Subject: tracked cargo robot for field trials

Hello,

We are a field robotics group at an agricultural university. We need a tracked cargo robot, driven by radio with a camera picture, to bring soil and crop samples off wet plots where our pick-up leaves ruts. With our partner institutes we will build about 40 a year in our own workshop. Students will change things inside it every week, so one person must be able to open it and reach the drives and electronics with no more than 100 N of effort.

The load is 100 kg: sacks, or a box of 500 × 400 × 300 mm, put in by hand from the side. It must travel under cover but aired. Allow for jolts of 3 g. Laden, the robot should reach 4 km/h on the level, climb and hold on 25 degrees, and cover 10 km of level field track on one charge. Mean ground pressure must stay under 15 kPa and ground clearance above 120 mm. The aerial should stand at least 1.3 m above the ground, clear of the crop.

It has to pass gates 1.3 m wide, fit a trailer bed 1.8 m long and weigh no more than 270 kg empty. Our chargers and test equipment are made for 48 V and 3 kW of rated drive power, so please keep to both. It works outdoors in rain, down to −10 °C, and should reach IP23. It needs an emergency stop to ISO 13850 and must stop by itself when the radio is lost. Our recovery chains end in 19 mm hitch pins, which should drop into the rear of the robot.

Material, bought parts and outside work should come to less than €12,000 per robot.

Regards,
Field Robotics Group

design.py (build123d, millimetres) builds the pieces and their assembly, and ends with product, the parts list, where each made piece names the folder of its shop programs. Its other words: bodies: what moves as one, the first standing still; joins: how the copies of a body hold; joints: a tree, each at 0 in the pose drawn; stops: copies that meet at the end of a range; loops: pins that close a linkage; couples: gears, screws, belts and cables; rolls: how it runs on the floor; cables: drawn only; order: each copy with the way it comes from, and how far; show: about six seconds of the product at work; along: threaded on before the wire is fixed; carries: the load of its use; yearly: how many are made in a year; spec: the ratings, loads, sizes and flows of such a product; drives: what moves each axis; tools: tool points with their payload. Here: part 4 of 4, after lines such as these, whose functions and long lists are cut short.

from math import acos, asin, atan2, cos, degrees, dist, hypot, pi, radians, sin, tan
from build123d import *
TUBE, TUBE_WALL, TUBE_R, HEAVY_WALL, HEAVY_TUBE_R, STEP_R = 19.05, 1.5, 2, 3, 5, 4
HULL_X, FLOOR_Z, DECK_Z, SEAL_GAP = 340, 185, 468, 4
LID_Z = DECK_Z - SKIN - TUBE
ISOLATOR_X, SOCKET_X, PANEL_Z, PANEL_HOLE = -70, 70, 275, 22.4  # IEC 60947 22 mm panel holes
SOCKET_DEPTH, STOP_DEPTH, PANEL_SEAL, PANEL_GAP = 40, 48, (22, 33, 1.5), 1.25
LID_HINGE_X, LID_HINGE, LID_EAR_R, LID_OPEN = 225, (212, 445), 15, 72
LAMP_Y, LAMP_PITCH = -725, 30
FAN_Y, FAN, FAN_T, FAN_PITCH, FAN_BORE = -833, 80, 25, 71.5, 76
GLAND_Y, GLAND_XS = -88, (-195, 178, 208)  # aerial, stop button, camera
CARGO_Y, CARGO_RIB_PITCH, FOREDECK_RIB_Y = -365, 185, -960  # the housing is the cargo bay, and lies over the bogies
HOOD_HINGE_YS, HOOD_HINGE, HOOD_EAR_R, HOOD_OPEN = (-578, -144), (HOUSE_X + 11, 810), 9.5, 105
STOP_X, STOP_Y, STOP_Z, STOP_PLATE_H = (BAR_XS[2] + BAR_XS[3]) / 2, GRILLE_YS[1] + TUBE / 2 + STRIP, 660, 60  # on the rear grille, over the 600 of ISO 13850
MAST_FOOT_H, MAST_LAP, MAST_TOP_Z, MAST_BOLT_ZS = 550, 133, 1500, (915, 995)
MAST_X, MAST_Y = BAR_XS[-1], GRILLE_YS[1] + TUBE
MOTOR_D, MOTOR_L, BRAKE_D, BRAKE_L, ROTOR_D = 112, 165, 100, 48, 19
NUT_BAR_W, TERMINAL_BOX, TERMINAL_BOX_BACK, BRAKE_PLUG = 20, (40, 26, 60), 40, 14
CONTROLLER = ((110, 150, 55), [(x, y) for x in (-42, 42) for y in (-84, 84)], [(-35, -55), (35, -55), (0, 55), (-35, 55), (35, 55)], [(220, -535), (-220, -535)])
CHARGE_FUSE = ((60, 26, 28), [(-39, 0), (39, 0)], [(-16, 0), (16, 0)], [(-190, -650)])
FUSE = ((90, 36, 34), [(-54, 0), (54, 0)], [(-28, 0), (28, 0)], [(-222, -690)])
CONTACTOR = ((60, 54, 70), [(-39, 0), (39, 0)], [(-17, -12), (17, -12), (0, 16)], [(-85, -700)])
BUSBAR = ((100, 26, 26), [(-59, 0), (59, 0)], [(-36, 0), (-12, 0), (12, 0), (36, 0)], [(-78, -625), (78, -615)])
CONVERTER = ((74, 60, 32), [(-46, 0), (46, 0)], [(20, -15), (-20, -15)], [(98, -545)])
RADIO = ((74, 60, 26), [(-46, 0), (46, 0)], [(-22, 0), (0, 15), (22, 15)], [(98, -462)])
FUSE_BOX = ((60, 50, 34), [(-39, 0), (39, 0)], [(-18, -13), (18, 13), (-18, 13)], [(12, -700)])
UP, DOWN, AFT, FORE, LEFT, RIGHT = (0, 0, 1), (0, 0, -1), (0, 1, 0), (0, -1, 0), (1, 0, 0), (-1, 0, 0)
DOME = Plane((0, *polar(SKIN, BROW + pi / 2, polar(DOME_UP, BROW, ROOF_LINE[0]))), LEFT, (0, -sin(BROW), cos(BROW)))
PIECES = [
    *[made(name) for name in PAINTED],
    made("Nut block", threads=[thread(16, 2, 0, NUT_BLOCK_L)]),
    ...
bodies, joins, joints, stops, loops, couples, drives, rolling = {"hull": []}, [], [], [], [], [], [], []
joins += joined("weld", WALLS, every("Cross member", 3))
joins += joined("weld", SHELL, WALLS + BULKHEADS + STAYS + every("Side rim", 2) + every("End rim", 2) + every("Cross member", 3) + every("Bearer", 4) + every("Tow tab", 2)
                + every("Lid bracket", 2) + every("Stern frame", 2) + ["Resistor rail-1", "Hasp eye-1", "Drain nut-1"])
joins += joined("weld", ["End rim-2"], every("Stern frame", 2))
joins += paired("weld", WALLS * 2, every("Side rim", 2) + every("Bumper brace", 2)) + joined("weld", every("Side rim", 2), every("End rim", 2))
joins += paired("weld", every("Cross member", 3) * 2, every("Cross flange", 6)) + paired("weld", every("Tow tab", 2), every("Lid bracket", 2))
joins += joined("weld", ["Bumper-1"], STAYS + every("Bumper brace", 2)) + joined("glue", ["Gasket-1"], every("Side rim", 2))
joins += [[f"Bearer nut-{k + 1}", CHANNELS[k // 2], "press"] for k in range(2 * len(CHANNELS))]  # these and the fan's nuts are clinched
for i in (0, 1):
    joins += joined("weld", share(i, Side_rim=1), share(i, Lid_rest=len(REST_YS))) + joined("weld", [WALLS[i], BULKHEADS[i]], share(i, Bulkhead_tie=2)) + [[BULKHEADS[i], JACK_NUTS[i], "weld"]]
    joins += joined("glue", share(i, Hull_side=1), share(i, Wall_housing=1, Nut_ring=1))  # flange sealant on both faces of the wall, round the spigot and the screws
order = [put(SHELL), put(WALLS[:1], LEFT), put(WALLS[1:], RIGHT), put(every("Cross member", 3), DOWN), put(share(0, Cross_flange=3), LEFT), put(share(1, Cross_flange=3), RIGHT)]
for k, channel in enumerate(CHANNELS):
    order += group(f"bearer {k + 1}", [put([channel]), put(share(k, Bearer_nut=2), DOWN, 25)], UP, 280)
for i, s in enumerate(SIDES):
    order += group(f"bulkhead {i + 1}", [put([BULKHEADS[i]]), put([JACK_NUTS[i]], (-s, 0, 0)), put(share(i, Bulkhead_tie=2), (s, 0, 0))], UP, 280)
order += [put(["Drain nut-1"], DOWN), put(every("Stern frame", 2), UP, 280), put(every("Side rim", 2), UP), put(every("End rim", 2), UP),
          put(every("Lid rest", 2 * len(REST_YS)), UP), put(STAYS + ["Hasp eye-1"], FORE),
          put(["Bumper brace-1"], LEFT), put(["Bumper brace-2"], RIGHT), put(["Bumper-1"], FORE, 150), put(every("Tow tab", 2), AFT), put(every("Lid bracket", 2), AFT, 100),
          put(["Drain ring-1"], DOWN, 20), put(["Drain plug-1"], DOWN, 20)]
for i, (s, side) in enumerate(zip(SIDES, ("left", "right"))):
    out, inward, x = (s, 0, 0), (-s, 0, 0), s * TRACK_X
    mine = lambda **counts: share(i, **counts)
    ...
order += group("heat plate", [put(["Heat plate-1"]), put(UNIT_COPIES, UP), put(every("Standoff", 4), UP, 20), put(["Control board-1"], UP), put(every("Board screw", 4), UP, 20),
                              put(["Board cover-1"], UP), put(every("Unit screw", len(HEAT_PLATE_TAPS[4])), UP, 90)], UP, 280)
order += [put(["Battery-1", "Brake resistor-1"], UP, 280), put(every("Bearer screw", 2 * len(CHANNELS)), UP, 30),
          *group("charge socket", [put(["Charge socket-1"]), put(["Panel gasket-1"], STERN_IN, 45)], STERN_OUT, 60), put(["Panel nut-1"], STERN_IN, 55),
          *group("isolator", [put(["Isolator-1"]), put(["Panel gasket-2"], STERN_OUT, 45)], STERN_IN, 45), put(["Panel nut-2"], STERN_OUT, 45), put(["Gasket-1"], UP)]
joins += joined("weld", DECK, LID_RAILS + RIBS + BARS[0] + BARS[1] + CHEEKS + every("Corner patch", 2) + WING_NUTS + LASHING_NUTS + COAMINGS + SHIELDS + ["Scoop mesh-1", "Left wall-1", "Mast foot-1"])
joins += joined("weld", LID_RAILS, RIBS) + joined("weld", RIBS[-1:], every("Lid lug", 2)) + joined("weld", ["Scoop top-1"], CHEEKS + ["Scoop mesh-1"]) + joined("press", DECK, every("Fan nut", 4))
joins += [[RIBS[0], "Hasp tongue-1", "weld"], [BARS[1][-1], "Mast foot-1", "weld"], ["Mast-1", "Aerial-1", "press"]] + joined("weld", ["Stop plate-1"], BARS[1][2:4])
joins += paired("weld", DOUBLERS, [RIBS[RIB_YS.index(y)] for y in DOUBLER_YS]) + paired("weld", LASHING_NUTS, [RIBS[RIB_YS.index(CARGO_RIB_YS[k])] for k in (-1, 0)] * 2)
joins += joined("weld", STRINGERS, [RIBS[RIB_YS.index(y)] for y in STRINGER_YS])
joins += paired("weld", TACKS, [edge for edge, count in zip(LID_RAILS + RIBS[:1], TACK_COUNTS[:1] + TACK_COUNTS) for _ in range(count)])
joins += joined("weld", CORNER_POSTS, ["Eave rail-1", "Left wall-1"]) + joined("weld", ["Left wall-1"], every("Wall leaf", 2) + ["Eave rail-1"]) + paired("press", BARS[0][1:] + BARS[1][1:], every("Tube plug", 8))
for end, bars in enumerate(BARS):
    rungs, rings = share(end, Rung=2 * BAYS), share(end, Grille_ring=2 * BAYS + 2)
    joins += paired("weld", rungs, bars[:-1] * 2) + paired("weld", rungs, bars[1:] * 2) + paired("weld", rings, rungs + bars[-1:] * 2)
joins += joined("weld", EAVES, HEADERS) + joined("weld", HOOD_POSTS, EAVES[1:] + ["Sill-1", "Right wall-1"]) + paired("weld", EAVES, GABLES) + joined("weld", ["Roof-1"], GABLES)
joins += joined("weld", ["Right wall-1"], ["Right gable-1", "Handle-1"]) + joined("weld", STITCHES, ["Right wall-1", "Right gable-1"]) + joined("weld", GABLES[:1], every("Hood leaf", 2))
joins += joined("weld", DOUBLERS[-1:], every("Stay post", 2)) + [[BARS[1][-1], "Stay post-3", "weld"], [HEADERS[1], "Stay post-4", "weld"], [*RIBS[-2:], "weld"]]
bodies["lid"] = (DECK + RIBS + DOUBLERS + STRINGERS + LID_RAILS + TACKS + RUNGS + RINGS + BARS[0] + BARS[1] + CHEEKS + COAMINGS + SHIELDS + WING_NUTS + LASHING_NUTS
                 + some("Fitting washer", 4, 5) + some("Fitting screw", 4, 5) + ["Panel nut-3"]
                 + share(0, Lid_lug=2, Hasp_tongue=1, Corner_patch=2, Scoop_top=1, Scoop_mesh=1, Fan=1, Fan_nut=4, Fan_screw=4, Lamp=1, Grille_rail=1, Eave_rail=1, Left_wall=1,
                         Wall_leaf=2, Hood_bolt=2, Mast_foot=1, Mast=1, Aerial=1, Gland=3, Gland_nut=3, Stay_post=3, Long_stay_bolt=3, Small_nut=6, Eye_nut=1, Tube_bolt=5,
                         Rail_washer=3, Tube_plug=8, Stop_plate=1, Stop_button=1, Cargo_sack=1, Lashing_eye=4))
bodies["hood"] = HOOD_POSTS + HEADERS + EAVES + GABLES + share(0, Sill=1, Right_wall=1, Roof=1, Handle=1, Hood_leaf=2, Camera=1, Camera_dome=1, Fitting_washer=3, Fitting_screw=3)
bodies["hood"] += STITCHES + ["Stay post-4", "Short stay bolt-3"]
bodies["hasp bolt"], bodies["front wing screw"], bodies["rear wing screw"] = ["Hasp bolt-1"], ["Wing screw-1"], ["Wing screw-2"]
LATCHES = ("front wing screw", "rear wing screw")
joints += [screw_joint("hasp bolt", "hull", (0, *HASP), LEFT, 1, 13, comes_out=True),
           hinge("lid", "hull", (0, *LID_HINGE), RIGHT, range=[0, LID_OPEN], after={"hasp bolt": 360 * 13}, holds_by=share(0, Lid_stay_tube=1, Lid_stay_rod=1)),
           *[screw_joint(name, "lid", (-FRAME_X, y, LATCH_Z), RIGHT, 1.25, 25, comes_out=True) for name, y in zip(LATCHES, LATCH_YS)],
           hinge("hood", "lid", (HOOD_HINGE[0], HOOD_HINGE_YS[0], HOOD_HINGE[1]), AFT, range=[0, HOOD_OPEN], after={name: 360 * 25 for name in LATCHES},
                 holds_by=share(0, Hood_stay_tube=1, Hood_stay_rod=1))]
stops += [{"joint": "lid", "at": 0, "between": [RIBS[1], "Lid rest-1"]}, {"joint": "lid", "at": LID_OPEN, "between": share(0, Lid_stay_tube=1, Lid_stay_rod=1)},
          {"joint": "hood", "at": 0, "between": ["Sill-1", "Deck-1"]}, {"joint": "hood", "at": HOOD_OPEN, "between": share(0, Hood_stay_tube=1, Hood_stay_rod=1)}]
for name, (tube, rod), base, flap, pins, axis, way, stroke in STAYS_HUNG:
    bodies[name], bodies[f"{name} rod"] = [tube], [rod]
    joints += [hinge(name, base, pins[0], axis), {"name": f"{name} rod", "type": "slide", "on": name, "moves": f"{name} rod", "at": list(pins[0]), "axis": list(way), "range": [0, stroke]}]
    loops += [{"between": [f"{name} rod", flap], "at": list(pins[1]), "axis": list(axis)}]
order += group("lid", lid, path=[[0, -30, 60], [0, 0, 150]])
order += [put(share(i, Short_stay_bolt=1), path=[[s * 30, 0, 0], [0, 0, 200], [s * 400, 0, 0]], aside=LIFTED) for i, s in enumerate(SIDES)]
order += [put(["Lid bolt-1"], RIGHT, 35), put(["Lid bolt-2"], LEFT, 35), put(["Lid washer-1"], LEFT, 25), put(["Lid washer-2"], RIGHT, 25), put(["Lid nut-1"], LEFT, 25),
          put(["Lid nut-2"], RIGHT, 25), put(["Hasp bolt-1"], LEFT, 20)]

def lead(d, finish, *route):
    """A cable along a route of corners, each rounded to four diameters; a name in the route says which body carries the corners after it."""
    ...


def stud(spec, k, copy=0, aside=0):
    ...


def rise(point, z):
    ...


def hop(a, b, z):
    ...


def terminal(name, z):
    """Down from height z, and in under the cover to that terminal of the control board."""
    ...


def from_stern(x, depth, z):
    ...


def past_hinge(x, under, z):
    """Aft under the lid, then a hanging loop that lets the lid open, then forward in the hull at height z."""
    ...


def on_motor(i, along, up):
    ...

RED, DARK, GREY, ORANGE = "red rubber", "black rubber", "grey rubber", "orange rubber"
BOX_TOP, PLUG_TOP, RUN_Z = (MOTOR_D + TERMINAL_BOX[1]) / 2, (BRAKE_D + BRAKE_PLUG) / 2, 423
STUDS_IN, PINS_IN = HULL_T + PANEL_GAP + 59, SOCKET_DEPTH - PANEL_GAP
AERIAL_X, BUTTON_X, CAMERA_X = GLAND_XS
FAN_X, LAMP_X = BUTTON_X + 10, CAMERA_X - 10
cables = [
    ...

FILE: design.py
    lead(5, RED, *from_stern(SOCKET_X - 6, PINS_IN, 358), (SOCKET_X - 6, -400, 358), *rise(stud(CHARGE_FUSE, 0), 368)[::-1]),
    lead(5, RED, *hop(stud(CHARGE_FUSE, 1), stud(FUSE, 1, aside=4), 290)),
    lead(5, DARK, *from_stern(SOCKET_X + 6, PINS_IN, 368), *rise(stud(BUSBAR, 1, 1), 368)[::-1]),
    lead(4, GREY, *from_stern(SOCKET_X, PINS_IN, 398), *terminal("charge pilot", 398)),
    lead(3, RED, *rise(stud(FUSE_BOX, 1), 300), (20, -585, 300), *rise(stud(CONVERTER, 0, aside=-2), 300)[::-1]),
    lead(3, DARK, *hop(stud(BUSBAR, 1, 1, -5), stud(CONVERTER, 0, aside=2), 285)),
    lead(5, GREY, *rise(stud(CONVERTER, 1), 284), *terminal("12 V", 284)),
    lead(4, GREY, *rise(stud(CONTACTOR, 2), 322), (-104, -630, 322), *terminal("contactor", 322)),
    lead(3, RED, *rise(stud(FUSE_BOX, 2), 290), (-10, -600, 290), *terminal("sense", 290)),
    lead(4, GREY, *rise(stud(RADIO, 0), 296), *terminal("radio", 296)),
    lead(5, GREY, *rise(stud(CONTROLLER, 3, 0), 308), *terminal("left controller", 308)),
    lead(5, GREY, *rise(stud(CONTROLLER, 3, 1), 308), *terminal("right controller", 308)),
    *[lead(14, ORANGE, *hop(on_motor(i, TERMINAL_BOX_BACK + 14, BOX_TOP), stud(CONTROLLER, 2, i), 383)) for i in (0, 1)],
    *[lead(5, GREY, *hop(on_motor(i, TERMINAL_BOX_BACK - 16, BOX_TOP), stud(CONTROLLER, 4, i), 350)) for i in (0, 1)],
    lead(5, GREY, *rise(on_motor(0, -BRAKE_L / 2, PLUG_TOP), 362), (-74, -290, 362), *terminal("left brake", 362)),

    lead(5, GREY, *rise(on_motor(1, -BRAKE_L / 2, PLUG_TOP), 340), *terminal("right brake", 340)),
    lead(5, GREY, "lid", (STOP_X, STOP_Y - STOP_DEPTH, STOP_Z), (STOP_X, -110, STOP_Z), (BUTTON_X, -110, STOP_Z), (BUTTON_X, GLAND_Y, 580), (BUTTON_X, GLAND_Y, RUN_Z),
         *past_hinge(BUTTON_X, RUN_Z, 404), (BUTTON_X, -260, 404), *terminal("stop", 404)),
    lead(4, DARK, "lid", (FAN / 2, FAN_Y, LID_Z), (FAN_X, FAN_Y, RUN_Z), *past_hinge(FAN_X, RUN_Z, 410), (FAN_X, -330, 410), *terminal("fan", 410)),
    lead(4, DARK, "lid", (0, LAMP_Y, DECK_Z), (0, LAMP_Y, RUN_Z - 6), (LAMP_X, LAMP_Y, RUN_Z - 6), *past_hinge(LAMP_X, RUN_Z, 410), (LAMP_X, -360, 410), *terminal("lamp", 410)),
    lead(5, DARK, "hood", tuple(DOME.origin), tuple(DOME.origin - DOME.z_dir * 45), (190, -480, 900), (295, -400, 850), (295, -310, 850),
         "lid", (295, -250, 660), (295, -170, 660), (295, -130, 760), (CAMERA_X, GLAND_Y, 760),
         (CAMERA_X, GLAND_Y, RUN_Z), *past_hinge(CAMERA_X, RUN_Z, 410), (CAMERA_X, -420, 410), *rise(stud(RADIO, 2), 410)[::-1]),
    lead(5, DARK, "lid", (MAST_X - TUBE + 7, MAST_Y, MAST_TOP_Z + 20), (MAST_X + 22, MAST_Y, MAST_TOP_Z + 20), (MAST_X + 22, MAST_Y, MAST_TOP_Z - 30), (MAST_X - 6, MAST_Y, MAST_TOP_Z - 90),
         (MAST_X - 6, MAST_Y, 1120), (MAST_X + 28, MAST_Y + 9, 1040), (MAST_X + 28, MAST_Y + 9, 650), (AERIAL_X, GLAND_Y, 650), (AERIAL_X, GLAND_Y, RUN_Z),
         *past_hinge(AERIAL_X, RUN_Z, 417), (AERIAL_X, -300, 417), *rise(stud(RADIO, 1), 417)[::-1]),
]

product = {
    "name": "Tracked cargo robot",
    "yearly": 40,
    "pieces": {name: piece for entry in PIECES for name, piece in entry.items()},
    "bodies": bodies, "joins": joins, "joints": joints, "stops": stops, "loops": loops, "couples": couples, "drives": drives, "cables": cables, "order": order,
    "rolls": {"along": list(FORE), "wheels": rolling, "driven_by": rolling[0][0]},
    "tools": [{"on": "Deck-1", "at": [0, CARGO_Y, DECK_Z], "payload_kg": 100}],
    "carries": [{"on": ["Deck-1"], "newtons": 1000}],
    "show": [{"move": {"left sprocket": 720, "right sprocket": 720}, "seconds": 2},
             {"move": {"left sprocket": 900, "right sprocket": 540}, "seconds": 1},
             {"move": {name: 360 * 25 for name in LATCHES}, "seconds": 0.4},
             {"move": {"hood": HOOD_OPEN}, "seconds": 1},
             {"move": {"hood": 0}, "seconds": 0.8},
             {"move": {**{name: 0 for name in LATCHES}, "hasp bolt": 360 * 13}, "seconds": 0.4},
             {"move": {"lid": LID_OPEN}, "seconds": 1.4}],
    "spec": {"grams": 230000, "volts": 48, "watts": 3000, "ip": 23},
}
